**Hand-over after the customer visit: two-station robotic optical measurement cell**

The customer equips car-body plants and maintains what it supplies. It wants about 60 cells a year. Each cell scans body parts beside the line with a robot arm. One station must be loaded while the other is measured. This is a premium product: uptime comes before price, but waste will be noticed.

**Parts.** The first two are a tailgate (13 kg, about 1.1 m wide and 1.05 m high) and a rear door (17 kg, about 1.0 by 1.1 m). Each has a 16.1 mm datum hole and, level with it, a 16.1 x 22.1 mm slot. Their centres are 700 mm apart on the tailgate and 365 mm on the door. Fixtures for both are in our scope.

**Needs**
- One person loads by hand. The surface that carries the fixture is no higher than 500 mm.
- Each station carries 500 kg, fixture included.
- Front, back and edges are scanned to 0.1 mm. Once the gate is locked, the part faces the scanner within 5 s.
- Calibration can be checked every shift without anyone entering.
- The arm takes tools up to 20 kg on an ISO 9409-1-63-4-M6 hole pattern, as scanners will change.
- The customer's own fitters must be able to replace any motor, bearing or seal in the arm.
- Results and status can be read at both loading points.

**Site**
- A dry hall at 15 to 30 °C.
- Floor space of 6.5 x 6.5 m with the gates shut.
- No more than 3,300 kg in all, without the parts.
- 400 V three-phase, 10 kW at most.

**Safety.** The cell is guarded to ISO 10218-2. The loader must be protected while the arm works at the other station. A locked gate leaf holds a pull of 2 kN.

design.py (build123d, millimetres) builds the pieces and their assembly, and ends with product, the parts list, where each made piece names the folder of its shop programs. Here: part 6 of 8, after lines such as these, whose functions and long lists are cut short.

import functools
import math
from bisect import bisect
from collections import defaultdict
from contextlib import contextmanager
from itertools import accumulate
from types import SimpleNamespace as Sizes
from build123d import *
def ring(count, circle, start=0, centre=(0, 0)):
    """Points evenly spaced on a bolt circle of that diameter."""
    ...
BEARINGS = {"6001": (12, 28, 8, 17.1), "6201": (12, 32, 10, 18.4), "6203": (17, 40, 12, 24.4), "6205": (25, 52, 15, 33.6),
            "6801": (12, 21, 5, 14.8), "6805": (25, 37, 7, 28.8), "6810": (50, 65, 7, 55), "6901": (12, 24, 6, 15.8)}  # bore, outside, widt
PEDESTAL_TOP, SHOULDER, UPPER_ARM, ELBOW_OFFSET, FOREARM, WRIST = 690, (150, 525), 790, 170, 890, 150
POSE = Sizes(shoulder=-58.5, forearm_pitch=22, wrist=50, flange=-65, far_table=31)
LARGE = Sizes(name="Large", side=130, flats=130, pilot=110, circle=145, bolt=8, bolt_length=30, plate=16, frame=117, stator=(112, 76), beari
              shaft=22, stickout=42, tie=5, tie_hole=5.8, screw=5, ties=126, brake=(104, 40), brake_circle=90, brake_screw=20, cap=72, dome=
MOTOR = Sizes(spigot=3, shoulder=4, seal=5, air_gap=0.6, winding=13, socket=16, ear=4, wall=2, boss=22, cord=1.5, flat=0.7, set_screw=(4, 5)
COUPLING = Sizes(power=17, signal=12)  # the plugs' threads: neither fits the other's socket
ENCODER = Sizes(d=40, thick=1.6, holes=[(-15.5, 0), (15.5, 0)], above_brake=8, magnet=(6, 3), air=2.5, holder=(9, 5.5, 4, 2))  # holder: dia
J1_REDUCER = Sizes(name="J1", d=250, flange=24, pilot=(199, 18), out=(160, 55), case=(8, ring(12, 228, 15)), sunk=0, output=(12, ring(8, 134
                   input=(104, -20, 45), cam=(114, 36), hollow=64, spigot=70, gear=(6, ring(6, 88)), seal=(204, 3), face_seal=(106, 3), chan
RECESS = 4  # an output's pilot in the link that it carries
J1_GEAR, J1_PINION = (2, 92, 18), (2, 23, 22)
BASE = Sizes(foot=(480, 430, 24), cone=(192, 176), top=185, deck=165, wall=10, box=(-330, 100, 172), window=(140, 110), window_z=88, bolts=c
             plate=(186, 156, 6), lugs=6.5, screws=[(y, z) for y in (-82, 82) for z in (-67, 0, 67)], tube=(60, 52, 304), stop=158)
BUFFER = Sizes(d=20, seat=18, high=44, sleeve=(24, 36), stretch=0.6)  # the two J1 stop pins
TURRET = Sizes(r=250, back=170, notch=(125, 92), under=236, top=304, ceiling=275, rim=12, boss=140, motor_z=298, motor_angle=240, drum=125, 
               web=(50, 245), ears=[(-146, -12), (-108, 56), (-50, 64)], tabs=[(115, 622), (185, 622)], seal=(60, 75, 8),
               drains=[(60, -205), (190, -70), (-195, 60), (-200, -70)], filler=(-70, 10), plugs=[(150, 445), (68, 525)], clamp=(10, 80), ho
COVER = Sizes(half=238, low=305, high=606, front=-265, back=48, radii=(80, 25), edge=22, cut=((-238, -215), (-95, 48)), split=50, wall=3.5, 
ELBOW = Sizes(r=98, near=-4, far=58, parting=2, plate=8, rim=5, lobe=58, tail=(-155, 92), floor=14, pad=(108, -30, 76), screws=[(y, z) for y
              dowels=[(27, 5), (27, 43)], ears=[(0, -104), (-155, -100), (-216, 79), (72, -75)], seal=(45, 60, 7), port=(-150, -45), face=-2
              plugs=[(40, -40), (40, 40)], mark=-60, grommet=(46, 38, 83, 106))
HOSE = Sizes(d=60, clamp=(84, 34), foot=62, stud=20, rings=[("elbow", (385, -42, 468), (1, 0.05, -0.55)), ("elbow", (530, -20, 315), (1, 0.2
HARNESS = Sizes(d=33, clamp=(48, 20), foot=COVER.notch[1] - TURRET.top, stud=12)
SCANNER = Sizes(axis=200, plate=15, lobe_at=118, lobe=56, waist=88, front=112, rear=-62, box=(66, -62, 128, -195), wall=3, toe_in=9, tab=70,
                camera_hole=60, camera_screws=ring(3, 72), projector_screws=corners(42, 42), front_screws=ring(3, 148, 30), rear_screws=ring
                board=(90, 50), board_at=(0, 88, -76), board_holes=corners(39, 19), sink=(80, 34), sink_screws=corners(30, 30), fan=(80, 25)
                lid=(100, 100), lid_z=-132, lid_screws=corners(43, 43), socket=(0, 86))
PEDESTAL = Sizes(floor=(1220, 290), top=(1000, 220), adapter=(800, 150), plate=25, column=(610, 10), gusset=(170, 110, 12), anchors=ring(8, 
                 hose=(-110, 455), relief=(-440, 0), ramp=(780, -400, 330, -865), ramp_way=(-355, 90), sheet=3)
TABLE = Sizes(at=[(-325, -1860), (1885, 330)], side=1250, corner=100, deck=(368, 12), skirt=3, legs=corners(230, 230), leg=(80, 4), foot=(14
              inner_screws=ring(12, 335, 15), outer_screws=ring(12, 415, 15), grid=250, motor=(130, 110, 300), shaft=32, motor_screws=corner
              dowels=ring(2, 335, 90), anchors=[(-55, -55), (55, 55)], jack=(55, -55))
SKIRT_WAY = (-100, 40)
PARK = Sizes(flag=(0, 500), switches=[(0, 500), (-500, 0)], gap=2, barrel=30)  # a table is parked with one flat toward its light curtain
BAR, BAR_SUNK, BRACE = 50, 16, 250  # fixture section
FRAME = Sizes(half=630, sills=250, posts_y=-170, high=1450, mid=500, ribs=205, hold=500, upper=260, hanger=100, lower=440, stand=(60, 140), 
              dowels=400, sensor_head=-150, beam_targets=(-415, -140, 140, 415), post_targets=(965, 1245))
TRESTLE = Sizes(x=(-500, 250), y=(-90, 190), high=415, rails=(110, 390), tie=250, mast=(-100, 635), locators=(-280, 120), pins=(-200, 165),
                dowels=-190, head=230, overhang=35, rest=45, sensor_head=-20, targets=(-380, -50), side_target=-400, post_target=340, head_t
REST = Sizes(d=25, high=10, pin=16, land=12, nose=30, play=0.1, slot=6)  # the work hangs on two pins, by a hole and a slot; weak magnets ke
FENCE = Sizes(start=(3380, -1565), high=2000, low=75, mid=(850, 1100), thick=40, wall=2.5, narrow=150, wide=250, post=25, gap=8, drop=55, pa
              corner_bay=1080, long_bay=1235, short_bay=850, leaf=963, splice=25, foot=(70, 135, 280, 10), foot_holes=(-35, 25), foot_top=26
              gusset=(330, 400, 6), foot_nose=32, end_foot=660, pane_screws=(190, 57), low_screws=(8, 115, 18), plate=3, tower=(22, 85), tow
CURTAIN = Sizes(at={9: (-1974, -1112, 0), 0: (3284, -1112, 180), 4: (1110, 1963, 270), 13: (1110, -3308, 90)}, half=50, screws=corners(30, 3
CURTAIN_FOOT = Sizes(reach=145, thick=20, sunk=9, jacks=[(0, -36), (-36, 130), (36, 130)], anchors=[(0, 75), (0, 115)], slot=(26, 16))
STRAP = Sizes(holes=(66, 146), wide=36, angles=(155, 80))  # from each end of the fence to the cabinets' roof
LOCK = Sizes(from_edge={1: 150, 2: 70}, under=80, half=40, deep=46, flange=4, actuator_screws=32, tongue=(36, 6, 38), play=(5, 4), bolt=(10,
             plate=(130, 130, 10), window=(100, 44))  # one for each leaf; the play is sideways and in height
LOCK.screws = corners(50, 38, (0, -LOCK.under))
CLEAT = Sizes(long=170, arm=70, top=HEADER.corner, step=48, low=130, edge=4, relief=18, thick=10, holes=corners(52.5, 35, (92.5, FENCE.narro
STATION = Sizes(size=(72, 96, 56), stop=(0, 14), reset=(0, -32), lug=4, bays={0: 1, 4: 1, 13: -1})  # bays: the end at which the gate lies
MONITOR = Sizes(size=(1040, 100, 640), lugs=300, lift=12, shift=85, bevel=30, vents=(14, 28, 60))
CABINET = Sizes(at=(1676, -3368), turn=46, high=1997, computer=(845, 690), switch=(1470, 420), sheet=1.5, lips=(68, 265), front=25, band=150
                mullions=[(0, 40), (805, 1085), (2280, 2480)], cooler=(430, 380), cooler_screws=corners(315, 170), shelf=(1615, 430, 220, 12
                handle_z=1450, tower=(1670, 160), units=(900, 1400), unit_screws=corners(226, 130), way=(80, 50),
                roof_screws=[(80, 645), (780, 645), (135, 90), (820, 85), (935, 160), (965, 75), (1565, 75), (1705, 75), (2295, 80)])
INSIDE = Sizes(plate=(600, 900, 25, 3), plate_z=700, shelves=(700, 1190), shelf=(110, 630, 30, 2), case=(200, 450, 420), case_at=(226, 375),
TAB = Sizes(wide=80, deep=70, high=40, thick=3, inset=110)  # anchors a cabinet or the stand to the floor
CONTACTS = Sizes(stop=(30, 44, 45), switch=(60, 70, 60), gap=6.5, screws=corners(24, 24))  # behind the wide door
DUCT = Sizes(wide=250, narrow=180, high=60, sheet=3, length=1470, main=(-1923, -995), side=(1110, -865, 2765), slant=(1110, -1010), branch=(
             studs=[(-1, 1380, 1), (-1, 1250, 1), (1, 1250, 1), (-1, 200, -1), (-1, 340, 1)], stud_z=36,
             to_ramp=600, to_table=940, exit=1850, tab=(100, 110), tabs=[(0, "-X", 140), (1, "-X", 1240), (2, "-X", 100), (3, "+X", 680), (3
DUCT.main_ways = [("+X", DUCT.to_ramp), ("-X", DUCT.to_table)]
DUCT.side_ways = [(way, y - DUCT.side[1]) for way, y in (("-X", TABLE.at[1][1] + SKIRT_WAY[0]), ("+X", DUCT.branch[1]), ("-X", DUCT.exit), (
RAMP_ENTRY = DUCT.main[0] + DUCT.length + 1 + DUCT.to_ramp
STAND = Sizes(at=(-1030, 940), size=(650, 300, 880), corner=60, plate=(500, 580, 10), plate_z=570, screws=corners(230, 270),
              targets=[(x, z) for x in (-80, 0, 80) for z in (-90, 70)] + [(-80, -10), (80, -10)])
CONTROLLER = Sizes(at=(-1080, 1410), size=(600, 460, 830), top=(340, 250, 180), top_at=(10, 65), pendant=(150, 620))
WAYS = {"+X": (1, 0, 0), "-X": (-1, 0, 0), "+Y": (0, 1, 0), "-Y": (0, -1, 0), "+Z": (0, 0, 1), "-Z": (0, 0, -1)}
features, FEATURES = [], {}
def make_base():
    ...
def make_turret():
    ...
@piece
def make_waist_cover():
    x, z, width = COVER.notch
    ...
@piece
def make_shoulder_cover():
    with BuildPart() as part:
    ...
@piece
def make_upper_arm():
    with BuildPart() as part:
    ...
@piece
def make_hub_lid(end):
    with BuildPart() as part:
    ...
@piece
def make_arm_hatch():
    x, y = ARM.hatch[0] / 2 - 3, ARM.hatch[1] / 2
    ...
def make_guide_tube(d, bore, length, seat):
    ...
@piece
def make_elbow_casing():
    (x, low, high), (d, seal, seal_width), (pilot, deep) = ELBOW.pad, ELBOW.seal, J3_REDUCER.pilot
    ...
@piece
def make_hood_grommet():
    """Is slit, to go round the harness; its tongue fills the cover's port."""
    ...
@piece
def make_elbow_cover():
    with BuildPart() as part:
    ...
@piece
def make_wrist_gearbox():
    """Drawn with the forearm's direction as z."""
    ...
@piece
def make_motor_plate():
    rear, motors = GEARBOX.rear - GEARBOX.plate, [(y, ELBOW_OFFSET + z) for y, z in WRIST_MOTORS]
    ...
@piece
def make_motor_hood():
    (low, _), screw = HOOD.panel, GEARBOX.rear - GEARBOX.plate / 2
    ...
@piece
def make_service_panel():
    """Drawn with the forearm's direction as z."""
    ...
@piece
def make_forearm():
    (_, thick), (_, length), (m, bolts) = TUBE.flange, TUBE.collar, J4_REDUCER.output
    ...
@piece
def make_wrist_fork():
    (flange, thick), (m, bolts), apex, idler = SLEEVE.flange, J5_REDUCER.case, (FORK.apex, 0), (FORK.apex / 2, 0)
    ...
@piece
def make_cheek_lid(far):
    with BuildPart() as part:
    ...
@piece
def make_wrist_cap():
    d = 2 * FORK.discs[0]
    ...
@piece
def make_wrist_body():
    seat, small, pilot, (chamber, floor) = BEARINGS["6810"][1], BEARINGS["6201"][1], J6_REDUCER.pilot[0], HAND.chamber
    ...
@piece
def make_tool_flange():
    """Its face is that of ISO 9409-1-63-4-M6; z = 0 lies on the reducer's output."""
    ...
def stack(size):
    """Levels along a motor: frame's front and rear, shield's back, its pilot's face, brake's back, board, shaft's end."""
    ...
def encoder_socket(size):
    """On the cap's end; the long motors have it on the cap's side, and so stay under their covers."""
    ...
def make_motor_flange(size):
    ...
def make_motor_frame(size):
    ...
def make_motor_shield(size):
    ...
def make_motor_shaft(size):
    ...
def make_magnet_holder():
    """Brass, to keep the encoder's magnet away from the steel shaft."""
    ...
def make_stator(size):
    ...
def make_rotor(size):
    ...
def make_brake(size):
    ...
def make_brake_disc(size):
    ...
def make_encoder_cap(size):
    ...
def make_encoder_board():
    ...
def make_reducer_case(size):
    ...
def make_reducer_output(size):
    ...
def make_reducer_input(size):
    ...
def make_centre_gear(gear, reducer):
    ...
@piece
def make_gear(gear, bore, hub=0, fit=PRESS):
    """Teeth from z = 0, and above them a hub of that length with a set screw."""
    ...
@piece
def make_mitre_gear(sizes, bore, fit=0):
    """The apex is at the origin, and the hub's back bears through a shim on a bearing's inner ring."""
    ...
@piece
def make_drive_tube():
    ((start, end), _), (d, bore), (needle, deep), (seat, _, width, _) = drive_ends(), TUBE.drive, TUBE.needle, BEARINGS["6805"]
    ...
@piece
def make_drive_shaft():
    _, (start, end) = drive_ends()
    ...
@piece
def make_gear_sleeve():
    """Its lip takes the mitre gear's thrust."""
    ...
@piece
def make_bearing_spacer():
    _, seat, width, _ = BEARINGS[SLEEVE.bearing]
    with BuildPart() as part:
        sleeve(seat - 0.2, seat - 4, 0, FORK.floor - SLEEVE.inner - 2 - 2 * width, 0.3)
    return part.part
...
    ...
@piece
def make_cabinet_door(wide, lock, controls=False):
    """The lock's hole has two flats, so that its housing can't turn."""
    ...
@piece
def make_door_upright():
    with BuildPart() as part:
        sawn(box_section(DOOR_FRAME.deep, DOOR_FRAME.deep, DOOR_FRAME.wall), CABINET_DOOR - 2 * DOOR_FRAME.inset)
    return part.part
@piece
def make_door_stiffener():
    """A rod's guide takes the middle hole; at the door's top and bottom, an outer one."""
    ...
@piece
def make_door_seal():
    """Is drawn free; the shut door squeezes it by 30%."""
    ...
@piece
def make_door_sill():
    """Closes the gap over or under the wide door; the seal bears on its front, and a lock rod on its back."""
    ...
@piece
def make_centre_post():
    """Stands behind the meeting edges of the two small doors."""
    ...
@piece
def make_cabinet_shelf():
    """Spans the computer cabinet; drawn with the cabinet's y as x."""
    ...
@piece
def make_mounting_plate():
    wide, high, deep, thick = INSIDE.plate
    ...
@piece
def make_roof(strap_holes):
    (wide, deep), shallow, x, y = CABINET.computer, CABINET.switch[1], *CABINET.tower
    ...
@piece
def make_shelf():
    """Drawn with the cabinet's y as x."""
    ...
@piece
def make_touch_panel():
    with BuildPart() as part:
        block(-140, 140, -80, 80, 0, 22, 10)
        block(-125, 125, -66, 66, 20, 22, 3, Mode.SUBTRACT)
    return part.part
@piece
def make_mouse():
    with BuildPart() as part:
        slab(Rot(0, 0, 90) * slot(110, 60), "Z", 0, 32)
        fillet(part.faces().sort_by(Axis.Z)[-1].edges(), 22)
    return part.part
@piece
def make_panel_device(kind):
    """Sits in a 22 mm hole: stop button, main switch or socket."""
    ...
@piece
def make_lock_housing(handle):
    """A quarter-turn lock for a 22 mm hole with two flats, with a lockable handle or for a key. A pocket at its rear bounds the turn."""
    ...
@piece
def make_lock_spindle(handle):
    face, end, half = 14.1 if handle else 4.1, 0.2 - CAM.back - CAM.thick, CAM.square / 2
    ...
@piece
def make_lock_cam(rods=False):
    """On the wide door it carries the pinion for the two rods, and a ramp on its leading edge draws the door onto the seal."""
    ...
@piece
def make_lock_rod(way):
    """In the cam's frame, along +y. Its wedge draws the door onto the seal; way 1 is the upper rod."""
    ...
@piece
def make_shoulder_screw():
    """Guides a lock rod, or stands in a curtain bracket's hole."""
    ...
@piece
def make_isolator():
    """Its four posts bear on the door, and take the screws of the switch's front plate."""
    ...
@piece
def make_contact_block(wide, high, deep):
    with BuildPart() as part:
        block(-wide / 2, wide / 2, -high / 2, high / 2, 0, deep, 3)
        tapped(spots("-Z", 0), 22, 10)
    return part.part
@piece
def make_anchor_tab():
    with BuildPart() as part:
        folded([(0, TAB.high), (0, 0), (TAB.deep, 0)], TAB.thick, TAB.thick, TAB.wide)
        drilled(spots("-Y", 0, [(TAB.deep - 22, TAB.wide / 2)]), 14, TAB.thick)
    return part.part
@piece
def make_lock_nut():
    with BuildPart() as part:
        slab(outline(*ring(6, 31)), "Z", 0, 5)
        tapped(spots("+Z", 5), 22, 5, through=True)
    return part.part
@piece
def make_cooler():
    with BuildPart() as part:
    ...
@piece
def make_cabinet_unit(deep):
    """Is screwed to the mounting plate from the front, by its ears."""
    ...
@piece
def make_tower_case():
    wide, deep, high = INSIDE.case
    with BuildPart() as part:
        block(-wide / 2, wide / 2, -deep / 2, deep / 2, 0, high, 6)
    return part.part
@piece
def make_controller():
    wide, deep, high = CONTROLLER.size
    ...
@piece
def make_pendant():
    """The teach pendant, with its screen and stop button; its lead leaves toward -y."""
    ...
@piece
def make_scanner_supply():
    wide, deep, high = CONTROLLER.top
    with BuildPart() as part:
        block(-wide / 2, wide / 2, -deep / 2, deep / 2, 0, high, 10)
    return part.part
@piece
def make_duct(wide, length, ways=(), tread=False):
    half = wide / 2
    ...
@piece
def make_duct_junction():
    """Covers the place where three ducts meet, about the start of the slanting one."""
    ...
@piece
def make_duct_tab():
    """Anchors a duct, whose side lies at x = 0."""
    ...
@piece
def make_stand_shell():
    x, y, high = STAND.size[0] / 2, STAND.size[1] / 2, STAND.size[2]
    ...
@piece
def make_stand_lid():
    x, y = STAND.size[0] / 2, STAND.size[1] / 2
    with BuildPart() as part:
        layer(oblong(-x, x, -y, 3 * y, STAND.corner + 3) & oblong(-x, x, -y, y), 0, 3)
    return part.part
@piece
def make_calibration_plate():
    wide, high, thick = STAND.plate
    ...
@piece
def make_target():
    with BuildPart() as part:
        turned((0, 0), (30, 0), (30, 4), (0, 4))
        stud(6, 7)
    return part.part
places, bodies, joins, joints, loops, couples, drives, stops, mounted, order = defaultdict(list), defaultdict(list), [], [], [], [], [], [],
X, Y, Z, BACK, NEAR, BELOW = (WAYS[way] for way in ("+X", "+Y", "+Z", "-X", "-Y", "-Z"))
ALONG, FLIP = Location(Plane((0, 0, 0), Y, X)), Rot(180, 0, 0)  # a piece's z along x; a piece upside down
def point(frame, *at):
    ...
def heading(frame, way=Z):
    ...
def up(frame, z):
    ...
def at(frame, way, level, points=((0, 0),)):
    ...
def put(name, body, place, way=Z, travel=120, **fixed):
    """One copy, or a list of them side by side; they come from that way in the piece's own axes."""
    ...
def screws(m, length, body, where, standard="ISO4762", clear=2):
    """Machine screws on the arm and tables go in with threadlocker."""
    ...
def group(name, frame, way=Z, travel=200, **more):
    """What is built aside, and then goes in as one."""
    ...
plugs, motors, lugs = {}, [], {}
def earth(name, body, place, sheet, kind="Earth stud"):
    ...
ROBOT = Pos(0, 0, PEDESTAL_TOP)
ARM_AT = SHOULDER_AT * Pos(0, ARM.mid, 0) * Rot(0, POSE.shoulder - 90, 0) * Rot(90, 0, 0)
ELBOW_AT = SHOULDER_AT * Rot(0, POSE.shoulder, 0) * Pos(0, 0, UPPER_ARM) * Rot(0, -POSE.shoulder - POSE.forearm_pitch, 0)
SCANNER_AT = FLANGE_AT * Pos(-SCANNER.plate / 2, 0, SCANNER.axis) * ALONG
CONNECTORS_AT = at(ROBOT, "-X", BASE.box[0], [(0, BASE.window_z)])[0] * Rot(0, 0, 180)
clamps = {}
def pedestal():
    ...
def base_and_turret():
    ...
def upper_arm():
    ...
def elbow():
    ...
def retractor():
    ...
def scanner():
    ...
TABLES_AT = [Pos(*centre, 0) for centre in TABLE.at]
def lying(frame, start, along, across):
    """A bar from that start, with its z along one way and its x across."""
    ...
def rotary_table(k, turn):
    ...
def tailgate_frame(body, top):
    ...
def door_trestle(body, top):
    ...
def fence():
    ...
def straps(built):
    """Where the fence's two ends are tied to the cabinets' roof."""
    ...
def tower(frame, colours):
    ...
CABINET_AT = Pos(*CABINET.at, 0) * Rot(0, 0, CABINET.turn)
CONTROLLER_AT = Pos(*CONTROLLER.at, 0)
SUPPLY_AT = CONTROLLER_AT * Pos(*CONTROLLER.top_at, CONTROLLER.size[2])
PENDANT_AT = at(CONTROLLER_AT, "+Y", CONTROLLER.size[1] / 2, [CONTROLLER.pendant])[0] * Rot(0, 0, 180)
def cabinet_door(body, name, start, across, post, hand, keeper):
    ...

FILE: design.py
def cabinets():
    frame, t, first, (long, back) = CABINET_AT, CABINET.sheet, CABINET.mullions[0][1] + CABINET.gap, CABINET.switch
    plate_at, roof_at = frame * Pos(SWITCH_AT + long / 2, back - t, INSIDE.plate_z), up(frame, CABINET.high + CABINET.roof)
    with group("cabinets", frame, NEAR, 800):
        left = put("Computer cabinet", "frame", frame)
        right = put("Switch cabinet", "frame", frame * Pos(SWITCH_AT, 0, 0), X, 30)
        bands = [put("Cabinet band", "frame", lying(frame, (CABINET.end, 0, low), BACK, Z), NEAR, 30, weld=right) for low in (0, CABINET.high - CABINET.band)]
        posts = [put(f"Mullion {b - a}", "frame", frame * Pos(a, 0, CABINET.band), NEAR, 40, weld=[bands[0], *shells]) for (a, b), shells in zip(CABINET.mullions, ([left], [left, right], [right]))]
        shelves = [put("Cabinet shelf", "frame", frame * Pos(t, 0, z) * ALONG, Y, CABINET.high - z + 50, weld=left) for z in INSIDE.shelves]
        centre = put("Centre post", "frame", frame * Pos(first + SMALL_DOOR + CABINET.gap / 2, 0, 0), Z, CABINET.high + 10, weld=bands)
        for band, x, z, way in ((bands[0], DOOR_LAP, DOOR_LAP, X), (bands[1], WIDE_DOOR - DOOR_LAP, CABINET_DOOR - DOOR_LAP, BACK)):
            put("Door sill", "frame", lying(frame, (WIDE_DOOR_AT[0] + x, 0, WIDE_DOOR_AT[1] + z), way, Y), X, 40, weld=band)
        put("Mounting plate", "frame", plate_at, NEAR, 500, weld=right)
        put("Cabinet roof", "frame", up(frame, CABINET.high), Z, 20, weld=[left, right, bands[1]])
        for shell, name, start, (wide, deep) in ((left, "computer cabinet", 0, CABINET.computer), (right, "switch cabinet", SWITCH_AT, CABINET.switch)):
            mounted.extend(put("Anchor tab", "frame", [lying(frame, (start + u + TAB.wide / 2, deep - t, 0), BACK, NEAR) for u in (TAB.inset, wide - TAB.inset)], X, 30, weld=shell))
            earth(name, "frame", at(frame, "-Y", deep - t, [(start + wide / 2 - 260, CABINET.units[0] - 250)])[0], shell)
            put("Cabinet grommet", "frame", at(frame, "+Y", deep - t, [(start + wide / 4, CABINET.way[1])]), Z, 10)
        cooler = roof_at * Pos(*CABINET.cooler, 0)
        put("Cooler", "frame", cooler, Z, 30)
        screws(6, 12, "frame", at(cooler, "+Z", 3, CABINET.cooler_screws), "ISO7380")
        for name, shelf, z in zip(("Uninterruptible supply", "Computer"), shelves, INSIDE.shelves):
            put(name, "frame", frame * Pos(*INSIDE.case_at, z), NEAR, 700, rests=shelf)
        for name, level in zip(("Power panel", "Safety controller"), CABINET.units):
            unit = at(plate_at, "-Y", -INSIDE.plate[2], [(0, level - INSIDE.plate_z)])[0]
            put(name, "frame", unit, Z, 700)
            screws(6, 12, "frame", at(unit, "+Z", 3, CABINET.unit_screws), "ISO7380")
        cabinet_door("cabinet door 1", "Small door", first, SMALL_DOOR, posts[0], 1, centre)
        cabinet_door("cabinet door 2", "Locking door", first + SMALL_DOOR + CABINET.gap, SMALL_DOOR, posts[1], -1, centre)
        cabinet_door("cabinet door 3", "Wide door", WIDE_DOOR_AT[0], WIDE_DOOR, posts[2], -1, right)
    screws(6, 12, "frame", at(roof_at, "+Z", 0, CABINET.roof_screws), "ISO7380")  # they close the holes for lifting eyes and extras
    tower(roof_at * Pos(*CABINET.tower), ["Amber", "Buzzer"])


def floor_fittings():
    floor, (x, y, _), (u, v, _), (wide, deep, high) = Pos(), DUCT.side, DUCT.branch, STAND.size
    runs = [("Tread duct", (DUCT.main[0] + k * (DUCT.length + 1), DUCT.main[1], 0), X, Y) for k in range(2)] + [("Tread duct", (*DUCT.slant, 0), (1, -1, 0), (1, 1, 0))]
    ducts, ways = [], {"Tread duct": (DUCT.wide, DUCT.main_ways), "Side duct": (DUCT.narrow, DUCT.side_ways), "Branch duct": (DUCT.narrow, [])}
    for name, *lay in runs + [("Side duct", (x, y, 0), Y, BACK), ("Branch duct", (u, v, 0), X, Y)]:
        duct, (across, holes) = lying(floor, *lay), ways[name]
        with group(f"duct {len(ducts) + 1}", duct, Y, 80):
            ducts.append(put(name, "frame", duct))
            for way, z in [(WAYS[way], z) for k, way, z in DUCT.tabs if k == len(ducts) - 1]:
                mounted.append(put("Duct tab", "frame", duct * Location(Plane((way[0] * across / 2, 0, z), way, Y)), X, 30, weld=ducts[-1]))
            wall, z, toward = DUCT.studs[len(ducts) - 1]
            earth(f"duct {len(ducts)}", "frame", duct * Location(Plane((wall * (across / 2 - DUCT.sheet), DUCT.stud_z, z), (0, 0, toward), (-wall, 0, 0))), ducts[-1], "Duct earth stud")
            for way, z in holes:
                put("Duct grommet", "frame", at(duct, way, sum(WAYS[way]) * (across / 2 - DUCT.sheet), [(DUCT.hole[1], z)]), Z, 8)
    put("Duct junction", "frame", Pos(*DUCT.slant, DUCT.high), Z, 20, weld=ducts[3])
    mounted.extend(ducts)
    stand = Pos(*STAND.at, 0)
    plate = at(stand, "-Y", -deep / 2, [(0, STAND.plate_z)])[0]
    with group("calibration stand", stand, Z, 100):
        shell = put("Stand shell", "frame", stand)
        put("Stand lid", "frame", up(stand, high), Z, 20, weld=shell)
        for sign in (-1, 1):
            mounted.append(put("Anchor tab", "frame", lying(stand, (sign * (wide / 2 - 3), deep / 2 - TAB.inset - sign * TAB.wide / 2, 0), (0, sign, 0), (-sign, 0, 0)), X, 30, weld=shell))
        put("Calibration plate", "frame", plate, Z, 20)
        screws(6, 12, "frame", at(plate, "-Z", -3, STAND.screws), "ISO7380")
        put("Target", "frame", at(plate, "+Z", STAND.plate[2], STAND.targets), Z, 10)
    controller = put("Controller", "frame", CONTROLLER_AT, Z, 100)
    put("Scanner supply", "frame", SUPPLY_AT, Z, 30, rests=controller)
    put("Teach pendant", "frame", PENDANT_AT, Y, 60, rests=controller)
    mounted.append(controller)


bodies["frame"] = []
pedestal()
base_and_turret()
upper_arm()
elbow()
springs = retractor()
scanner()
tailgate_frame(*rotary_table(0, 0))
door_trestle(*rotary_table(1, POSE.far_table))
cabinets()
bays = fence()
floor_fittings()
STRAP_HOLES = [tuple(point(CABINET_AT.inverse() * strap, x, 0, 0)[:2]) for strap in straps(bays) for x in STRAP.holes]

def threads(part):
    """The tapped holes and studs of a bought piece."""
    return [{"male": f.kind == "stud", "d": f.d, "pitch": f.pitch, "from": point(f.place), "to": point(f.place, 0, 0, -f.depth)} for f in FEATURES[id(part)] if f.kind in ("tap", "stud")]


# ================================================================ cables
cables = []


def via(body, frame, at, way):
    return [body, point(frame, *at), heading(frame, Vector(way).normalized())]


def cable(d, *through, finish="black rubber"):
    cables.append({"d": d, "finish": finish, "through": list(through)})


def strand(line, offset):
    """One cable of a bundle, at that offset from the bundle's middle line and without twist."""
    offset, last, points = Vector(offset), Vector(line[0][2]), []
    for body, at, way in line:
        turn = last.cross(Vector(way))
        if turn.length > 1e-6:
            offset = offset.rotate(Axis((0, 0, 0), turn), last.get_angle(Vector(way)))
        last = Vector(way)
        points.append([body, [round(v, 2) for v in Vector(at) + offset], way])
    return points


def backward(line):
    return [[body, at, [-v + 0 for v in way]] for body, at, way in line[::-1]]


def laid(*turns, radius=40, start=(), end=()):
    """Straight lengths from turn to turn, with round bends; start and end are lines that run toward them."""
    stub = lambda line: [Vector(line[-1][1]) + Vector(line[-1][2]) * reach for reach in (0, 1.15 * radius)] if line else []
    marks = stub(start) + [Vector(p) for p in turns] + stub(end)[::-1]
    runs, line = [b - a for a, b in zip(marks, marks[1:])], []
    room = [run.length * (0.46 if 0 < k < len(runs) - 1 else 0.92) for k, run in enumerate(runs)]
    for k, (turn, a, b) in enumerate(zip(marks[1:], runs, runs[1:])):
        reach = min(radius * math.tan(math.radians(a.get_angle(b)) / 2), *room[k:k + 2])
        if reach > 0.5:
            line += [via("frame", Pos(), turn - a.normalized() * reach, a), via("frame", Pos(), turn + b.normalized() * reach, b)]
    return (list(start) or [via("frame", Pos(), marks[0], runs[0])]) + line + (backward(end) or [via("frame", Pos(), marks[-1], runs[-1])])


def wire(d, *through):
    """A cable of the cell's own wiring."""
    cable(d, *through, finish="#c9ccce rubber")


def bond(stud, *through):
    """A green and yellow wire, from an earth terminal to that stud."""
    cable(4, *through, lugs[stud], finish="#8fbf2f rubber")


def into(body, plug):
    return [via(body, plug, (30, 0, 24), BACK), via(body, plug, (18, 0, 24), BACK)]


def harness():
    """A power and brake cable and an encoder cable for each motor, up through the J1 and J3 tubes."""
    x, z, _ = COVER.notch
    waist = [via("frame", ROBOT, (-230, 0, 95), X), via("frame", ROBOT, (-80, 0, 70), X), via("frame", ROBOT, (0, 0, 150), Z), via("frame", ROBOT, (0, 0, 230), Z), via("turret", ROBOT, (0, 0, 312), Z)]
    arm = [via("turret", ROBOT, (x, 50, z), Y), via("turret", ROBOT, (x, 130, z), Y), via("turret", ROBOT, (x, 262, z + 10), (0.3, 1, 0.3)), via("turret", ROBOT, (80, 342, 445), (1, 0, 1)),
           via("upper arm", ARM_AT, (0, 0, -85), Z), via("upper arm", ARM_AT, (0, 0, -50), Z), via("upper arm", ARM_AT, (60, 0, 10), X), via("upper arm", ARM_AT, (400, 10, 0), X),
           via("upper arm", ARM_AT, (UPPER_ARM - 60, 0, -22), X), via("upper arm", ARM_AT, (UPPER_ARM, 0, 34), Z), via("elbow", ELBOW_AT, (0, -8, 0), NEAR)]
    hood = [via("elbow", ELBOW_AT, (-12, -55, 28), (-0.4, -0.3, 1)), via("elbow", ELBOW_AT, (-62, -50, 62), BACK), via("elbow", ELBOW_AT, (-112, -45, 62), BACK),
            via("elbow", ELBOW_AT, (*ELBOW.port, 98), Z), via("elbow", ELBOW_AT, (*ELBOW.port, 112), Z)]
    ends = {"J1": [[("turret", (12, -20, 370), (0.2, -0.6, 1)), ("turret", (30, -105, 500), (0, -1, 0.2))], [("turret", (0, -10, 400), Z), ("turret", (-45, 0, 445), (-1, 0, 0.2)), ("turret", (-86, -14, 478), Z)]],
            "J2": [[("turret", (20, -30, 350), (0.3, -1, 0.3)), ("turret", (56, -130, 420), (0, -0.3, 1))], [("turret", (25, -30, 335), (0.5, -1, 0)), ("turret", (70, -200, 420), (0, -0.7, 1))]],
            "J3": [[("elbow", (-20, -60, -40), (-0.6, -0.4, -0.7)), ("elbow", (-110, -108, -72), BACK)], [("elbow", (0, -100, 0), NEAR), ("elbow", (-14, -166, -38), (-0.6, -0.7, -0.5))]],
            "J4": [[("elbow", (-130, 20, 200), (0.5, 0.7, 0.6)), ("elbow", (-80, 54, 224), X)], [("elbow", (-130, -22, 160), (0.5, 0.4, 1))]],
            "J5": [[("elbow", (-140, -60, 200), (0.4, 0, 1)), ("elbow", (-100, -55, 222), X)], [("elbow", (-150, -47, 172), Z), ("elbow", (-128, -47, 196), X)]],
            "J6": [[("elbow", (-145, 20, 185), (0.2, 1, 0.7)), ("elbow", (-105, 60, 212), X)], [("elbow", (-160, 0, 150), (0, 1, 0.6)), ("elbow", (-130, 45, 198), X)]]}
    inner, outer = ring(8, 24), ring(4, 41, 22.5)
    for k, (axis, routes) in enumerate(ends.items()):
        for n, (plug, route) in enumerate(zip(plugs[axis], routes)):
            body, (u, v) = route[0][0], outer[2 * k + n] if k < 2 else inner[2 * k + n - 4]
            line = waist + (arm if k > 1 else []) + (hood if k > 2 else [])
            cable(6 if n else 8 if k < 3 else 7, via("frame", CONNECTORS_AT, (CONNECTORS[n].x + 0.6 * u, v, BASE.plate[2] - 14), BELOW), *strand(line, (0, u, v)),
                  *[via(b, ROBOT if b == "turret" else ELBOW_AT, p, way) for b, p, way in route], *into(body, plug), finish="#e8702a rubber" if not n else "#2f7d44 rubber")
    cable(3, via("frame", CONNECTORS_AT, (0, 0, BASE.plate[2]), BELOW), via("frame", CONNECTORS_AT, (0, 4, -12), BELOW), via("frame", CONNECTORS_AT, (SIGNAL_CONNECTOR.x - 10, 24, BASE.plate[2] - 14), Z))


def motor_leads():
    """Inside each motor: from the winding and the brake to the power socket, and from the board to the encoder socket."""
    for size, frame, body in motors:
        z, wall, hole = stack(size), size.flats / 2 - 4.5, size.brake_circle / 2 + 1.5
        socket, gap = via(body, frame, (wall, 0, z.rear - 15), X), size.stator[0] / 2 - 2
        cable(3, via(body, frame, (size.stator[0] / 2 - 4.5, 0, z.rear - 13), X), socket)
        cable(1.5, via(body, frame, (hole, 0, z.pilot), BELOW), via(body, frame, (hole, 0, z.rear - 2), BELOW), via(body, frame, (gap, 0, z.rear - 9), BELOW), socket)
        inward = [] if size.side_socket else [via(body, frame, (0, 7, z.board + 6), NEAR)]
        cable(2.5, via(body, frame, (0, 14, z.board + ENCODER.thick), Z), *inward, via(body, frame * encoder_socket(size), (0, 0, -4.5), Z))


def scanner_leads():
    """The board feeds and fires the cameras; their data leads go straight to the socket."""
    (x, y, z), back = SCANNER.board_at, SCANNER.box[3]
    lead = lambda d, u, *points: cable(d, via("flange", SCANNER_AT, (x + u, y - 18, z - 1.6), BELOW), *(via("flange", SCANNER_AT, p, way) for p, way in points))
    data = lambda u, v, *points: cable(3, *(via("flange", SCANNER_AT, p, way) for p, way in points), via("flange", SCANNER_AT, (SCANNER.socket[0] + u, SCANNER.socket[1] + v, back + 14), BELOW))
    lead(6, -30, ((-20, 76, -130), (0.2, 0.2, -1)), ((*SCANNER.socket, back + 14), BELOW))
    lead(5, -14, ((-14, 58, -98), NEAR), ((-14, 37, -88), NEAR))
    lead(3, 30, ((30, 66, -140), BELOW), ((30, 40, back + 16), NEAR))
    lead(4, 0, ((0, 90, -100), Y), ((0, 119, -82), Z), ((0, SCANNER.lobe_at + 8, -36), Z))
    data(0, 6, ((8, SCANNER.lobe_at + 8, -36), BELOW), ((8, 119, -82), BELOW))
    for sign, (u, v) in zip((-1, 1), LOBES[1:]):
        lead(4, 12 + 6 * sign, ((46 * sign, 52, -98), NEAR), ((46 * sign, -15, -52), (0.3 * sign, -1, 0.5)), ((1.07 * u, 1.07 * v, -36), (sign, -0.5, 1)))
        data(6 * sign, 0, ((1.07 * u, 1.07 * v + 8, -36), (-sign, 0.5, -1)), ((52 * sign, -15, -56), (-0.1 * sign, 1, -0.7)), ((50 * sign, 70, -125), (-0.5 * sign, 0.6, -0.7)))


def dress_pack():
    """The corrugated hose with the scanner's hybrid cable in it; gives its mouth on the pedestal.
    Its loop behind the pedestal pays out for J1, its bow beside the turret for J2, and the retractor for the wrist."""
    held = lambda body, name, way=X: via(body, clamps[name], (0, 0, HOSE.foot), way)
    start, end = via("frame", clamps["pedestal"], (-60, 0, HOSE.foot), X), via("flange", clamps["ball"], (0, 0, 38), Z)
    loop = [via("frame", Pos(), p, way) for p, way in (((-110, 650, 540), BELOW), ((-110, 650, 320), BELOW), ((70, 650, 135), X))]
    loop += [via("turret", Pos(), p, way) for p, way in (((250, 650, 320), Z), ((240, 600, 700), (-0.05, -0.35, 1)), ((195, 340, 945), (-0.7, -1, 0.35)))]
    bow = [via("turret", ROBOT, (-200, 262, 262), (-1, 0.35, 0.1)), via("turret", ROBOT, (-335, 345, 390), (0, 0.35, 1)), via("upper arm", ROBOT, (-232, 368, 535), (1, -0.1, 0.6))]
    cable(HOSE.d, start, held("frame", "pedestal"), *loop, held("turret", "turret", BACK), *bow, held("upper arm", "arm"),
          via("upper arm", ROBOT, (35, 337, 880), (-0.1, 0.1, 1)), via("elbow", ELBOW_AT, (495, 352, -40), (-0.1, 0, 1)), via("elbow", ELBOW_AT, (370, 235, 340), (-0.5, -0.45, 0.75)), held("elbow", "post", BACK),
          via("elbow", ELBOW_AT, (-140, 170, 545), (-1, 0.6, -0.4)), via("elbow", ELBOW_AT, (-400, 310, 410), (-1, 0.05, -0.5)), via("elbow", ELBOW_AT, (-560, 130, 365), (0, -1, 0.2)), held("hose slider", "slider"),
          held("elbow", "front"), *(via(body, ELBOW_AT, p, way) for body, p, way in HOSE.rings), via("flange", clamps["ball"], (0, 0, -45), Z), end, finish="#27275c plastic")
    cable(12, end, via("flange", clamps["ball"], (5, 0, 70), (0.2, 0, 1)), via("flange", SCANNER_AT, (-45, 20, -300), (0.3, 1, 0)), via("flange", SCANNER_AT, (*SCANNER.socket, SCANNER.box[3] - 44), Z))
    return start


# The cell's wiring lies in the ducts and under the fence's bottom rails
TRUNK = Sizes(entry=660, y=-975, end=900, power=(-10, 8), encoder=(-10, 24), hybrid=(-10, 38), scanner=(-10, 48), earth=(0, 33), safety=(0, 45),
              mains=(10, 9), tables=[(10, 24), (10, 36)], data=(10, 45.5))  # from the controller to the main duct: each cable's place in the bundle
BESIDE_CURTAIN = CURTAIN.at[9][1] + CURTAIN_FOOT.reach  # at the duct's mouth the cables keep beyond the left light curtain's foot
SLANT_AT = Location(Plane((*DUCT.slant, 0), (1, 1, 0), (1, -1, 0)))
SWITCH_WAY, COMPUTER_WAY = (SWITCH_AT + CABINET.switch[0] / 4, CABINET.switch[1]), (CABINET.computer[0] / 4, CABINET.computer[1])
UNIT = Sizes(x=SWITCH_AT + CABINET.switch[0] / 2, y=CABINET.switch[1] - 90, half=210, power=CABINET.units[0], safety=CABINET.units[1])
CASE = Sizes(rear=INSIDE.case_at[1] + INSIDE.case[1] / 2, gap=CABINET.computer[1] - 30, supply=INSIDE.shelves[0] + 150, computer=INSIDE.shelves[1] + 150)
switch_places, computer_places = [(0, 0), *ring(8, 29), *ring(15, 52), *ring(6, 64.5, 12)], [(u, 0) for u in range(-24, 25, 12)]


def cab(x, y, z):
    return point(CABINET_AT, x, y, z)


def on(k, u, v, z):
    """A point of a fence bay."""
    return point(bays[k].frame, u, v, z)


def past(k, v, z):
    """The turn in the corner that follows a bay."""
    return on(k, bays[k].length + FENCE.post - v * math.tan(math.pi / 8), v, z)


def from_switch_cabinet(z):
    """From the side of the unit at that height, down and out through the grommet."""
    (x, back), (u, v), low = SWITCH_WAY, switch_places.pop(0), CABINET.way[1]
    line = laid(cab(x, back + 12, low), cab(x, UNIT.y, low), cab(x, UNIT.y, z), cab(UNIT.x - UNIT.half, UNIT.y, z), radius=80)
    return backward(strand(line, heading(CABINET_AT, (u, 0, v))))


def from_computer_cabinet(z):
    """From the back of the case at that height, down behind the shelves and out through the grommet."""
    x, back, low = COMPUTER_WAY[0] + computer_places.pop(0)[0], COMPUTER_WAY[1], CABINET.way[1]
    return laid(cab(x, CASE.rear, z), cab(x, CASE.gap, z), cab(x, CASE.gap, 600), cab(x, back - 100, 300), cab(x, back - 100, low), cab(x, back + 12, low), radius=50)


def passage(lane, z):
    """Along the cabinets' backs, from the switch cabinet's grommet to the computer cabinet's."""
    (wide, deep), shallow = CABINET.computer, CABINET.switch[1]
    return [cab(SWITCH_WAY[0] - 130, shallow + lane, z), cab(wide + lane, shallow + lane, z), cab(wide + lane, deep + lane, z), cab(COMPUTER_WAY[0] + 130, deep + lane, z)]


def slanting(lane, z):
    """Through the slanting duct, from the cabinets to the junction."""
    return [point(SLANT_AT, lane, z, along) for along in (DUCT.length + 10, 30)]


def to_slant(lane, z):
    """From the computer cabinet's grommet to the mouth of the slanting duct."""
    return passage(lane, z)[::-1]


def trunk(place, x=TRUNK.end):
    """From the controller's side, under three bays and along the main duct as far as x."""
    lane = FENCE.thick / 2 - 3
    entry, left = on(7, TRUNK.entry, lane, 0), past(7, lane, 0)
    mouth = [(left[0], BESIDE_CURTAIN + 45, 0), (DUCT.main[0] + 100, BESIDE_CURTAIN + 45, 0), (DUCT.main[0] + 400, TRUNK.y, 0)]
    return strand(laid((CONTROLLER.at[0] - CONTROLLER.size[0] / 2, entry[1], 0), entry, left, *mouth, (x, TRUNK.y, 0), radius=100), (0, *place))


def from_supply(place):
    """Out of the scanner supply, and down the controller's side into the trunk."""
    line = trunk(place)
    (edge, y, z), side_x = line[0][1], point(SUPPLY_AT)[0] - CONTROLLER.top[0] / 2
    drop, high = edge - z + 15, CONTROLLER.size[2] + 1.5 * z
    return laid((side_x, y, high), (drop, y, high), (drop, y, z), (drop - 100, y, z)) + line[1:]


def side_way(lane, y, sign, z, rise=0):
    """Up the side duct, and out through a grommet to the east (1) or the west (-1)."""
    x = DUCT.side[0]
    return [(x + lane, DUCT.side[1] - 10, z), (x + lane, y - 150, z), (x + lane, y, DUCT.hole[1] + rise), (x + sign * (DUCT.narrow / 2 + 50), y, DUCT.hole[1] + rise)]

def arm_cables(hose):
    """Power, encoders and earth go through the ramp and a clamp under the pedestal's top; the scanner's cable goes through the branch duct to the hose."""
    (_, rear, _, front), (x, z), low = PEDESTAL.ramp, PEDESTAL.ramp_way, DUCT.hole[1]
    grip = via("frame", at(ROBOT, "-Z", -2 * PEDESTAL.plate, [PEDESTAL.relief])[0], (0, 0, HARNESS.foot), BACK)
    line = laid((RAMP_ENTRY, front - 30, low), (RAMP_ENTRY, front + 90, low), (x, rear - 130, z), (x, rear + 10, z), radius=75)
    line += [via("frame", Pos(), p, way) for p, way in (((-375, -300, 110), (-0.1, 1, 0.4)), ((-365, -120, 260), (0.1, 1, 1.1)), ((-335, 0, 470), (0, 0.1, 1)))] + [grip]
    for size, place, u in zip(CONNECTORS, (TRUNK.power, TRUNK.encoder), (-8, 8)):
        gland = via("frame", CONNECTORS_AT, (size.x, 0, BASE.plate[2] + 78), BELOW)
        wire(16, *trunk(place, RAMP_ENTRY - 80), *strand(line, (u, 0, 0)), via("frame", Pos(), (-580, gland[1][1] / 2, 680), Z), gland)
    bond("robot", *trunk(TRUNK.earth, RAMP_ENTRY - 80), *strand(line, (0, 0, 12)), *(via("frame", Pos(), p, way) for p, way in (((-520, 0, 640), Z), ((-450, -10, 708), X), ((-360, -5, 714), (1, 0.6, 0)))))
    (x, y, z), branch, edge, under_hose = hose[1], DUCT.branch[1], PEDESTAL.floor[0] / 2 + 8, hose[1][0] - 120
    wire(12, *laid((DUCT.side[0] - 50, TRUNK.y - TRUNK.hybrid[0], TRUNK.hybrid[1]), *side_way(-50, branch, -1, 6), (DUCT.branch[0] - 40, branch, 6), (320, edge, 6), (under_hose, edge, 6), (under_hose, edge, z),
                   (under_hose, y - 70, z), (x, y - 70, z), (x, y, z), radius=50, start=from_supply(TRUNK.hybrid)))


def table_cables():
    half, (v, z), main, x, y = TABLE.side / 2, SKIRT_WAY, DUCT.main[1], DUCT.main[0] + DUCT.to_table, TABLE.at[1][1] + SKIRT_WAY[0]
    south = lambda u, level: [(x + u, TRUNK.y - 20, level), (x + u, main - DUCT.wide / 2 - 50, DUCT.hole[1]), (x - 30 + u, main - 350, level), (x - 30 + u, TABLE.at[0][1] + v + 150, level), (x - 30 + u, TABLE.at[0][1] + v + u, z)]
    feeds = [laid(*south(-4, 6)[1:], point(TABLES_AT[0], -half, v - 4, z), start=trunk(TRUNK.tables[0], x - 50)),
             laid((DUCT.side[0] + 30, TRUNK.y - TRUNK.tables[1][0], TRUNK.tables[1][1]), *side_way(30, y - 4, 1, 6)[:3], point(TABLES_AT[1], -half - 50, v - 4, DUCT.hole[1]), point(TABLES_AT[1], -half, v - 4, z),
                  radius=45, start=trunk(TRUNK.tables[1]))]
    ways = [slanting(-45, 2) + [(1000, TRUNK.y - 45, 2), (x + 90, TRUNK.y - 45, 2), (x + 8, TRUNK.y - 45, DUCT.hole[1])] + south(8, 2)[1:], slanting(94, 2) + side_way(72, y + 8, 1, 2)[:3] + [point(TABLES_AT[1], -half - 50, v + 8, DUCT.hole[1])]]
    side_in = (TABLE_MOTOR[0] + 80, 0, TABLE.deck[0] + 70 - TABLE.motor[2])
    for k, (base, feed, way, (a, b)) in enumerate(zip(TABLES_AT, feeds, ways, PARK.switches)):
        wire(12, *feed, via("frame", base, (250, v, 30), X), via("frame", base, (440, -60, 90), (0, 0.7, 0.7)), via("frame", base, side_in, BACK))
        inside = [(10 - half, v + 8, z), (70 - half, v + 8, z), (70 - half, b, z), (a, b, z), (a, b, DECK_TOP - PARK.barrel)]
        wire(4, *laid(*way, *(point(base, *p) for p in inside), radius=25, start=from_switch_cabinet(UNIT.safety)))
        bond(f"table {k + 1}", via("frame", base, (side_in[0], 0, side_in[2] + 8), X), via("frame", base, (side_in[0] + 35, 0, 200), Z), via("frame", base, (side_in[0] + 30, 0, 330), Z))
        for sign in (-1, 1):
            cable(5, via("frame", base, (side_in[0], 8 * sign, side_in[2]), X), via("frame", base, (440, 200 * sign, 130), (0, sign, 0)), via("frame", base, (0, sign * (half - 60), TABLE.strip[1]), (0, sign, 0)),
                  via("frame", base, (0, sign * (half - 12), TABLE.strip[1]), (0, sign, 0)))
    top, (x, y, high) = up(TABLES_AT[0], PLATTER_TOP), (-FRAME.half, FRAME.posts_y + BAR / 2 + 16, FRAME.high)
    held = [((FRAME.sensor, y - 16, high + 35), Y), ((FRAME.sensor - 90, y + 12, high - 5), BACK), ((x + 16, y, high - 200), BELOW), ((x + 16, y, 420), BELOW), ((x + 50, y, 260), BELOW), ((-380, y, BAR + 6), X), ((-150, -30, BAR + 10), X)]
    cable(5, *(via("table 1", top, p, way) for p, way in held), *into("table 1", plugs["table 1"]))  # tied to the frame
    tied = lambda body, frame, *turns: [[body, p, way] for _, p, way in laid(*(point(frame, *turn) for turn in turns), radius=20)]
    u, v, z = FRAME.sensor_head, FRAME.posts_y - BAR / 2 - FRAME.stand[1] - 3, FRAME.mid + 45
    cable(4, *tied("table 1", top, (u, v, FRAME.mid + REST.d / 2), (u, v, z), (u, y, z), (x + 24, y, z), (x + 24, y, high - 70), (FRAME.sensor + 12, y + 12, high - 70),
                   (FRAME.sensor + 12, y + 12, high + 20), (FRAME.sensor + 12, y - 16, high + 20)))
    top, (near, far), x, z = up(TABLES_AT[1], PLATTER_TOP) * Rot(0, 0, POSE.far_table), TRESTLE.y, TRESTLE.mast[0], TRESTLE.rails[1] + 60
    u, v, face = TRESTLE.sensor_head, near - BAR / 2 - FRAME.stand[1] - 3, far - BAR / 2
    cable(4, *tied("table 2", top, (u, v, TRESTLE.rails[1] + REST.d / 2), (u, v, z), (u, far - 110, z), (x + 12, far - 60, z), (x + 12, face, z)))
    cable(5, *tied("table 2", top, (x, face, z), (x, face - 25, z), (x, face - 25, 28), (x, 0, 28), (-50, 0, 28)), *into("table 2", plugs["table 2"]))
    hanging = [((0, 0, 250), BELOW), ((120, 100, 25), X), ((420, 70, 60), (0.4, -0.3, 1)), ((side_in[0], 0, side_in[2] - 8), BACK)]
    for k, base in enumerate(TABLES_AT):  # it twists under the hub
        cable(5, via(f"table {k + 1}", base, (0, 0, PLATTER_TOP - 0.5), BELOW), *(via("frame", base, p, way) for p, way in hanging))


def controller_cables():
    """Mains and torque-off for the controller, mains and network for the scanner supply, and the leads between the two and to the pendant."""
    wire(18, *laid(*slanting(-12, 9), radius=60, start=from_switch_cabinet(UNIT.power), end=trunk(TRUNK.mains)))
    wire(8, *laid(*slanting(4, 4), radius=60, start=from_switch_cabinet(UNIT.safety), end=trunk(TRUNK.safety)))
    wire(8, *laid(*slanting(16, 4), radius=60, start=from_switch_cabinet(UNIT.power), end=from_supply(TRUNK.scanner)))
    wire(7, *laid(*to_slant(80, 3.5), *slanting(-28, 3.5), radius=60, start=from_computer_cabinet(CASE.computer), end=from_supply(TRUNK.data)))
    wide, high = CONTROLLER.top[0] / 2, CONTROLLER.top[2] / 3
    cable(7, *laid(*(point(SUPPLY_AT, *p) for p in ((wide, 0, high), (wide + 50, 0, high), (wide + 50, 0, 0)))))
    cable(8, *laid(*(point(PENDANT_AT, *p) for p in ((0, -150, 40), (0, -520, 40), (0, -520, 0))), radius=30))  # it hangs straight down


def cabinet_cables():
    shallow, door, (x, _, _, z) = CABINET.switch[1], "cabinet door 3", CABINET.shelf
    run = lambda *points, body="frame": [via(body, CABINET_AT, p, way) for p, way in points]
    on_door = lambda x, z, depth: run(((x, depth - CABINET.front, z), Y), ((x + 250, depth + 70, z - 60), X), body=door) + run(((2180, depth + 150, z - 120), Y))
    (stop_x, stop_z), (main_x, main_z), behind = *CABINET.buttons, [CONTACTS.gap + size[2] for size in (CONTACTS.stop, CONTACTS.switch)]
    cable(6, *on_door(stop_x, stop_z, behind[0]), *run(((UNIT.x + UNIT.half, UNIT.y, UNIT.safety - 80), BACK)))
    cable(18, *run(((2230, 250, 0), Z), ((2230, 200, 900), Z), ((2200, 120, main_z - 170), (-0.3, -0.5, 1))), *run(((main_x + 330, 110, main_z + 10), BACK), ((main_x, behind[1] - CABINET.front, main_z + 15), NEAR), body=door))  # mains, out of the floor
    cable(18, *on_door(main_x, main_z - 15, behind[1]), *run(((UNIT.x + UNIT.half, UNIT.y, UNIT.power + 80), BACK)))
    bond("switch cabinet", *run(((UNIT.x - 170, UNIT.y + 30, UNIT.power - 150), BELOW), ((UNIT.x - 190, shallow - 25, 670), (-1, 0.8, -0.8))))
    bond("door", *run(((UNIT.x + 180, UNIT.y, UNIT.power - 150), BELOW), ((2190, 120, 400), (0.3, -1, 0))))
    cable(8, *run(((UNIT.x, UNIT.y, UNIT.power + 150), Z), ((UNIT.x, UNIT.y, UNIT.safety - 150), Z)))
    cable(6, *run(((UNIT.x, UNIT.y, UNIT.safety + 150), Z), ((*CABINET.tower, CABINET.high - 60), Z), ((*CABINET.tower, CABINET.high + CABINET.roof), Z)))
    rising = lambda x, low, high: [cab(x, CASE.rear, low), cab(x, CASE.gap, low), cab(x, CASE.gap, high)]
    cable(8, *laid(*rising(300, CASE.supply, CASE.computer), cab(300, CASE.rear, CASE.computer)))
    cable(8, *laid(*rising(150, CASE.supply, CABINET.high - 80), cab(300, 400, CABINET.high - 80), cab(300, 400, CABINET.high + CABINET.roof)))
    _, (_, _, stud_z), _ = lugs["computer cabinet"]
    bond("computer cabinet", *laid(cab(270, CASE.rear, CASE.supply), cab(270, CASE.gap + 22, CASE.supply), cab(270, CASE.gap + 22, stud_z), cab(220, CASE.gap + 22, stud_z), radius=25))
    wire(10, *laid(*passage(50, 5), start=from_switch_cabinet(UNIT.power), end=from_computer_cabinet(CASE.supply)))
    panel_lead = run(((x - 50, -CABINET.front - 30, z + 16), Y), body=door) + on_door(x - 50, z + 20, 0) + run(((2000, UNIT.y - 60, 400), (-1, 0.3, -0.6)))
    wire(7, *laid(*passage(65, 3.5), start=panel_lead + from_switch_cabinet(300), end=from_computer_cabinet(CASE.computer)))


def gate_cables(k, approach, leaf, count):
    """A lead to each device at a gate. It rises beside the foot, and follows the stile, the mid rail or the header."""
    way, behind, z = STATION.bays[k], FENCE.thick + CLEAT.thick + 9, sum(FENCE.mid) / 2
    spot = lambda s, v, high: on(k, bays[k].length - s if way > 0 else s, v, high)  # s counts from the gate
    edge, top, lock_z = FENCE.pane_screws[0] - STATION.size[0] / 2, FENCE.high - FENCE.header / 2, FENCE.high - 50
    reach = [-x if way > 0 else x - opening(leaf, count) for x in locks_at(leaf, count)[::way]]
    ends = [(-6, 36, [spot(36, -6, z), spot(edge - 50, -20, z), spot(edge, -20, z)]),
            (behind, 12, [spot(12, behind, top), spot(reach[0] + 160, behind, top), spot(reach[0] + 90, behind + 12, lock_z), spot(reach[0] + LOCK.half, behind + 12, lock_z)])]
    if count > 1:
        ends += [(behind, 20, [spot(20, behind, FENCE.high - 200), spot(*FENCE.tower, FENCE.high - 80), spot(*FENCE.tower, FENCE.high + FENCE.plate)]),
                 (behind, 28, [spot(28, behind, z), spot(edge - 50, behind + 12, z), spot(edge, behind + 12, z)])]
        wire(6, *laid(spot(reach[0] - LOCK.half, behind + 12, lock_z), spot(reach[1] + LOCK.half, behind + 12, lock_z)))
    for n, (v, stile, last) in enumerate(ends):
        s = 80 + 8 * n
        wire(6, *laid(*approach(n), spot(s, v, 3), spot(s, v, 330), spot(stile, v, 480), *last, radius=25, start=from_switch_cabinet(UNIT.safety)))


def fence_cables():
    shallow, deep, (x, y, _), low = CABINET.switch[1], CABINET.computer[1], DUCT.side, 3
    rightward = lambda n: [cab(SWITCH_WAY[0] + 150, shallow + 50 + 7 * n, low), cab(2400, shallow + 50 + 7 * n, low)]
    leftward = lambda n: passage(95 + 7 * n, low)[:3] + [cab(-40 - 7 * n, deep + 95 + 7 * n, low), cab(-40 - 7 * n, 480, low)]
    gate_cables(0, lambda n: rightward(n + 1) + [on(0, 260 + 7 * n, 8 + 7 * n, low), on(0, 680, 8 + 7 * n, low)], FENCE.leaf, 2)
    gate_cables(13, lambda n: leftward(n) + [on(13, 480 - 7 * n, 8 + 7 * n, low), on(13, 170, 8 + 7 * n, low)], FENCE.leaf, 2)
    gate_cables(4, lambda n: slanting(34 + 8 * n, low) + side_way(-25 + 8 * n, DUCT.exit - 4 + 8 * n, -1, low), FENCE.long_bay, 1)
    _, stud_at, stud_way = lugs["fence"]
    bond("fence", *laid(*rightward(0), on(0, 150, 70, low), Vector(stud_at) - Vector(stud_way) * 40, radius=25, start=from_switch_cabinet(UNIT.power)))
    south, west = DUCT.main[1] - 80, lambda lane, main, z: slanting(lane, z) + [(1000, main, z)]
    face = lambda k, along: point(Pos(*CURTAIN.at[k][:2], 45), *(CURTAIN.half * v for v in along))
    for k, along, route in ((0, NEAR, rightward(5)), (13, X, leftward(4)), (4, NEAR, slanting(52, low) + [(x, y - 10, low), (x, DUCT.exit - 100, low)]), (9, X, west(-85, south, low) + [(DUCT.main[0] + 150, south, low)])):
        end = Vector(face(k, along)) + Vector(0, (south - CURTAIN.at[9][1]) * (k == 9), 0)
        wire(6, *laid(*route, end + Vector(along) * 70, end, radius=25, start=from_switch_cabinet(UNIT.safety)))
    for n in range(2):  # mains and video for each monitor
        v, z, high, main, rise = 14 + 10 * n, 4, FENCE.high + MONITOR.lift, DUCT.main[1] - 40 - 10 * n, FENCE.thick + FENCE.pane + 10
        source = lambda: from_computer_cabinet(CASE.computer) if n else from_switch_cabinet(UNIT.power)
        u, left = bays[2].length - 30 - 10 * n, past(7, v, z)[0]
        wire(8, *laid(*to_slant(135, z) * n, *slanting(72 + 12 * n, z), *side_way(42 + 10 * n, DUCT.exit + 5 - 10 * n, 1, z), on(4, 400 - 10 * n, v, z), past(2, v, z), on(2, u, rise, z),
                      on(2, u, rise, high - 150), on(2, u, 70, high - 60), on(2, u, 70, high), radius=30, start=source()))
        u, beside = 30 + 10 * n, BESIDE_CURTAIN + 16 - 10 * n
        wire(8, *laid(*to_slant(145, z) * n, *west(-60 - 12 * n, main, z), (DUCT.main[0] + 250, main, z), (DUCT.main[0] + 100, beside, z), (left, beside, z), past(10, v, z),
                      on(11, u, rise, z), on(11, u, rise, high - 100), on(11, u + 200, 70, high - 100), on(11, u + 200, 70, high), radius=30, start=source()))


def duct_bonds():
    """Each duct and the ramp has a 6 mm2 wire of its own from the earth bar, so that lifting one leaves the others bonded."""
    main, (x, y, _), front, low, z = DUCT.main[1], DUCT.side, PEDESTAL.ramp[3], DUCT.hole[1] - 12, 2
    west = lambda lane: slanting(lane, z) + [(1000, main + lane + 4, z)]
    routes = {"duct 1": west(-97), "duct 2": west(-102), "duct 3": slanting(110, z)[:1], "duct 4": slanting(90, z) + [(x + 66, y - 10, z)],
              "duct 5": slanting(25, z) + side_way(-36, DUCT.branch[1] - 10, -1, z),
              "ramp": west(-92) + [(RAMP_ENTRY, main - 88, z), (RAMP_ENTRY, front - 40, low), (RAMP_ENTRY, front + 40, low)]}
    for name, route in routes.items():
        _, end, way = lugs[name]
        near, far = (Vector(end) - Vector(way) * reach for reach in (40, 110))
        rise = [] if name in ("duct 5", "ramp") else [(far.X, far.Y, z)]
        bond(name, *laid(*route, *rise, near, near + Vector(way) * 25, radius=20, start=from_switch_cabinet(UNIT.power)))


harness()
motor_leads()
scanner_leads()
controller_cables()
arm_cables(dress_pack())
table_cables()
cabinet_cables()
fence_cables()
duct_bonds()


# ================================================================ materials and colours
IRON = "cast iron"
CAST = "aluminium A356"
ALU = "aluminium 6061-T6"
PROFILE = "aluminium 6063-T6"
ALU_SHEET = "aluminium 5052-H32"
STEEL = "mild steel S235"
STRUCTURAL = "structural steel S355"
SHEET = "steel DC01"
GEAR_STEEL = "case-hardening steel 16MnCr5"
SHAFT_STEEL = "alloy steel 42CrMo4"
YELLOW = "#f7d417 paint"
WHITE = "#f1f1ea paint"
BLACK = "#17181a paint"
DARK = "#3a4044 paint"
GREY = "#9aa0a4 paint"
LIME = "#d5ee48 paint"
SCANNER_GREY = "#4b5254 paint"

if __name__ == "__main__":
    assembly = Compound(children=[
        *[place * make_floor_plate() for place in places["Floor plate"]],  # Floor plate
        *[place * make_column() for place in places["Column"]],  # Column
        *[place * make_pedestal_top() for place in places["Pedestal top"]],  # Pedestal top
        *[place * make_column_gusset() for place in places["Column gusset"]],  # Column gusset
        *[place * make_adapter_plate() for place in places["Adapter plate"]],  # Adapter plate
        *[place * make_hose_clamp(HOSE) for place in places["Hose clamp"]],  # Hose clamp
        *[place * make_hose_clamp(HOSE, False) for place in places["Hose guide"]],  # Hose guide
        *[place * make_hose_ring() for place in places["Hose ring"]],  # Hose ring
        *[place * make_ramp() for place in places["Ramp"]],  # Ramp
        *[place * make_ramp_cheek() for place in places["Ramp cheek"]],  # Ramp cheek
        *[place * make_base() for place in places["Base"]],  # Base
        *[place * make_guide_tube(*BASE.tube[:2], BASE.tube[2] - BASE.deck, BASE.top - RECESS - BASE.deck) for place in places["J1 guide tube"]],  # J1 guide tube
        *[place * make_stop_buffer() for place in places["Stop buffer"]],  # Stop buffer
        *[place * make_ring(BUFFER.sleeve[0], BUFFER.d - BUFFER.stretch, BUFFER.sleeve[1]) for place in places["Buffer sleeve"]],  # Buffer sleeve
        *[place * make_turret() for place in places["Turret"]],  # Turret
        *[place * make_lip_seal(*TURRET.seal) for place in places["J1 seal"]],  # J1 seal
        *[place * make_oil_plug() for place in places["Oil plug"]],  # Oil plug
        *[place * make_outlet_plug() for place in places["Outlet plug"]],  # Outlet plug
        *[place * make_hose_clamp(HARNESS) for place in places["Harness clamp"]],  # Harness clamp
        *[place * make_reducer_case(J1_REDUCER) for place in places["J1 reducer case"]],  # J1 reducer case
        *[place * make_reducer_output(J1_REDUCER) for place in places["J1 reducer output"]],  # J1 reducer output
        *[place * make_reducer_input(J1_REDUCER) for place in places["J1 reducer input"]],  # J1 reducer input
        *[place * make_centre_gear(J1_GEAR, J1_REDUCER) for place in places["J1 gear"]],  # J1 gear
        *[place * make_o_ring(*J1_REDUCER.seal) for place in places["J1 O-ring"]],  # J1 O-ring
        *[place * make_o_ring(*J1_REDUCER.face_seal) for place in places["J1 output O-ring"]],  # J1 output O-ring
        *[place * make_motor_flange(LARGE) for place in places["Large motor flange"]],  # Large motor flange
        *[place * make_lip_seal(BEARINGS[LARGE.bearing][0], LARGE.seal, MOTOR.seal) for place in places["Large motor seal"]],  # Large motor seal
        *[place * make_motor_shaft(LARGE) for place in places["Large motor shaft"]],  # Large motor shaft
        *[place * make_rotor(LARGE) for place in places["Large rotor"]],  # Large rotor
        *[place * make_bearing_ring("6205", False) for place in places["Bearing 6205 inner"]],  # Bearing 6205 inner
        *[place * make_bearing_ring("6205", True) for place in places["Bearing 6205 outer"]],  # Bearing 6205 outer
        *[place * make_wave_washer("6205") for place in places["Wave washer 6205"]],  # Wave washer 6205
        *[place * make_motor_frame(LARGE) for place in places["Large motor frame"]],  # Large motor frame
        *[place * make_stator(LARGE) for place in places["Large stator"]],  # Large stator
        *[place * make_socket(COUPLING.power, 1.5) for place in places["Socket"]],  # Socket
        *[place * make_motor_shield(LARGE) for place in places["Large motor shield"]],  # Large motor shield
        *[place * make_brake(LARGE) for place in places["Large brake"]],  # Large brake
        *[place * make_brake_disc(LARGE) for place in places["Large brake disc"]],  # Large brake disc
        *[place * make_magnet_holder() for place in places["Magnet holder"]],  # Magnet holder
        *[place * make_ring(ENCODER.magnet[0], 0, ENCODER.magnet[1]) for place in places["Encoder magnet"]],  # Encoder magnet
        *[place * make_encoder_cap(LARGE) for place in places["Large encoder cap"]],  # Large encoder cap
        *[place * make_socket(COUPLING.signal, -1.5) for place in places["Encoder socket"]],  # Encoder socket
        *[place * make_encoder_board() for place in places["Encoder board"]],  # Encoder board
        *[place * make_key(22) for place in places["Key 22"]],  # Key 22
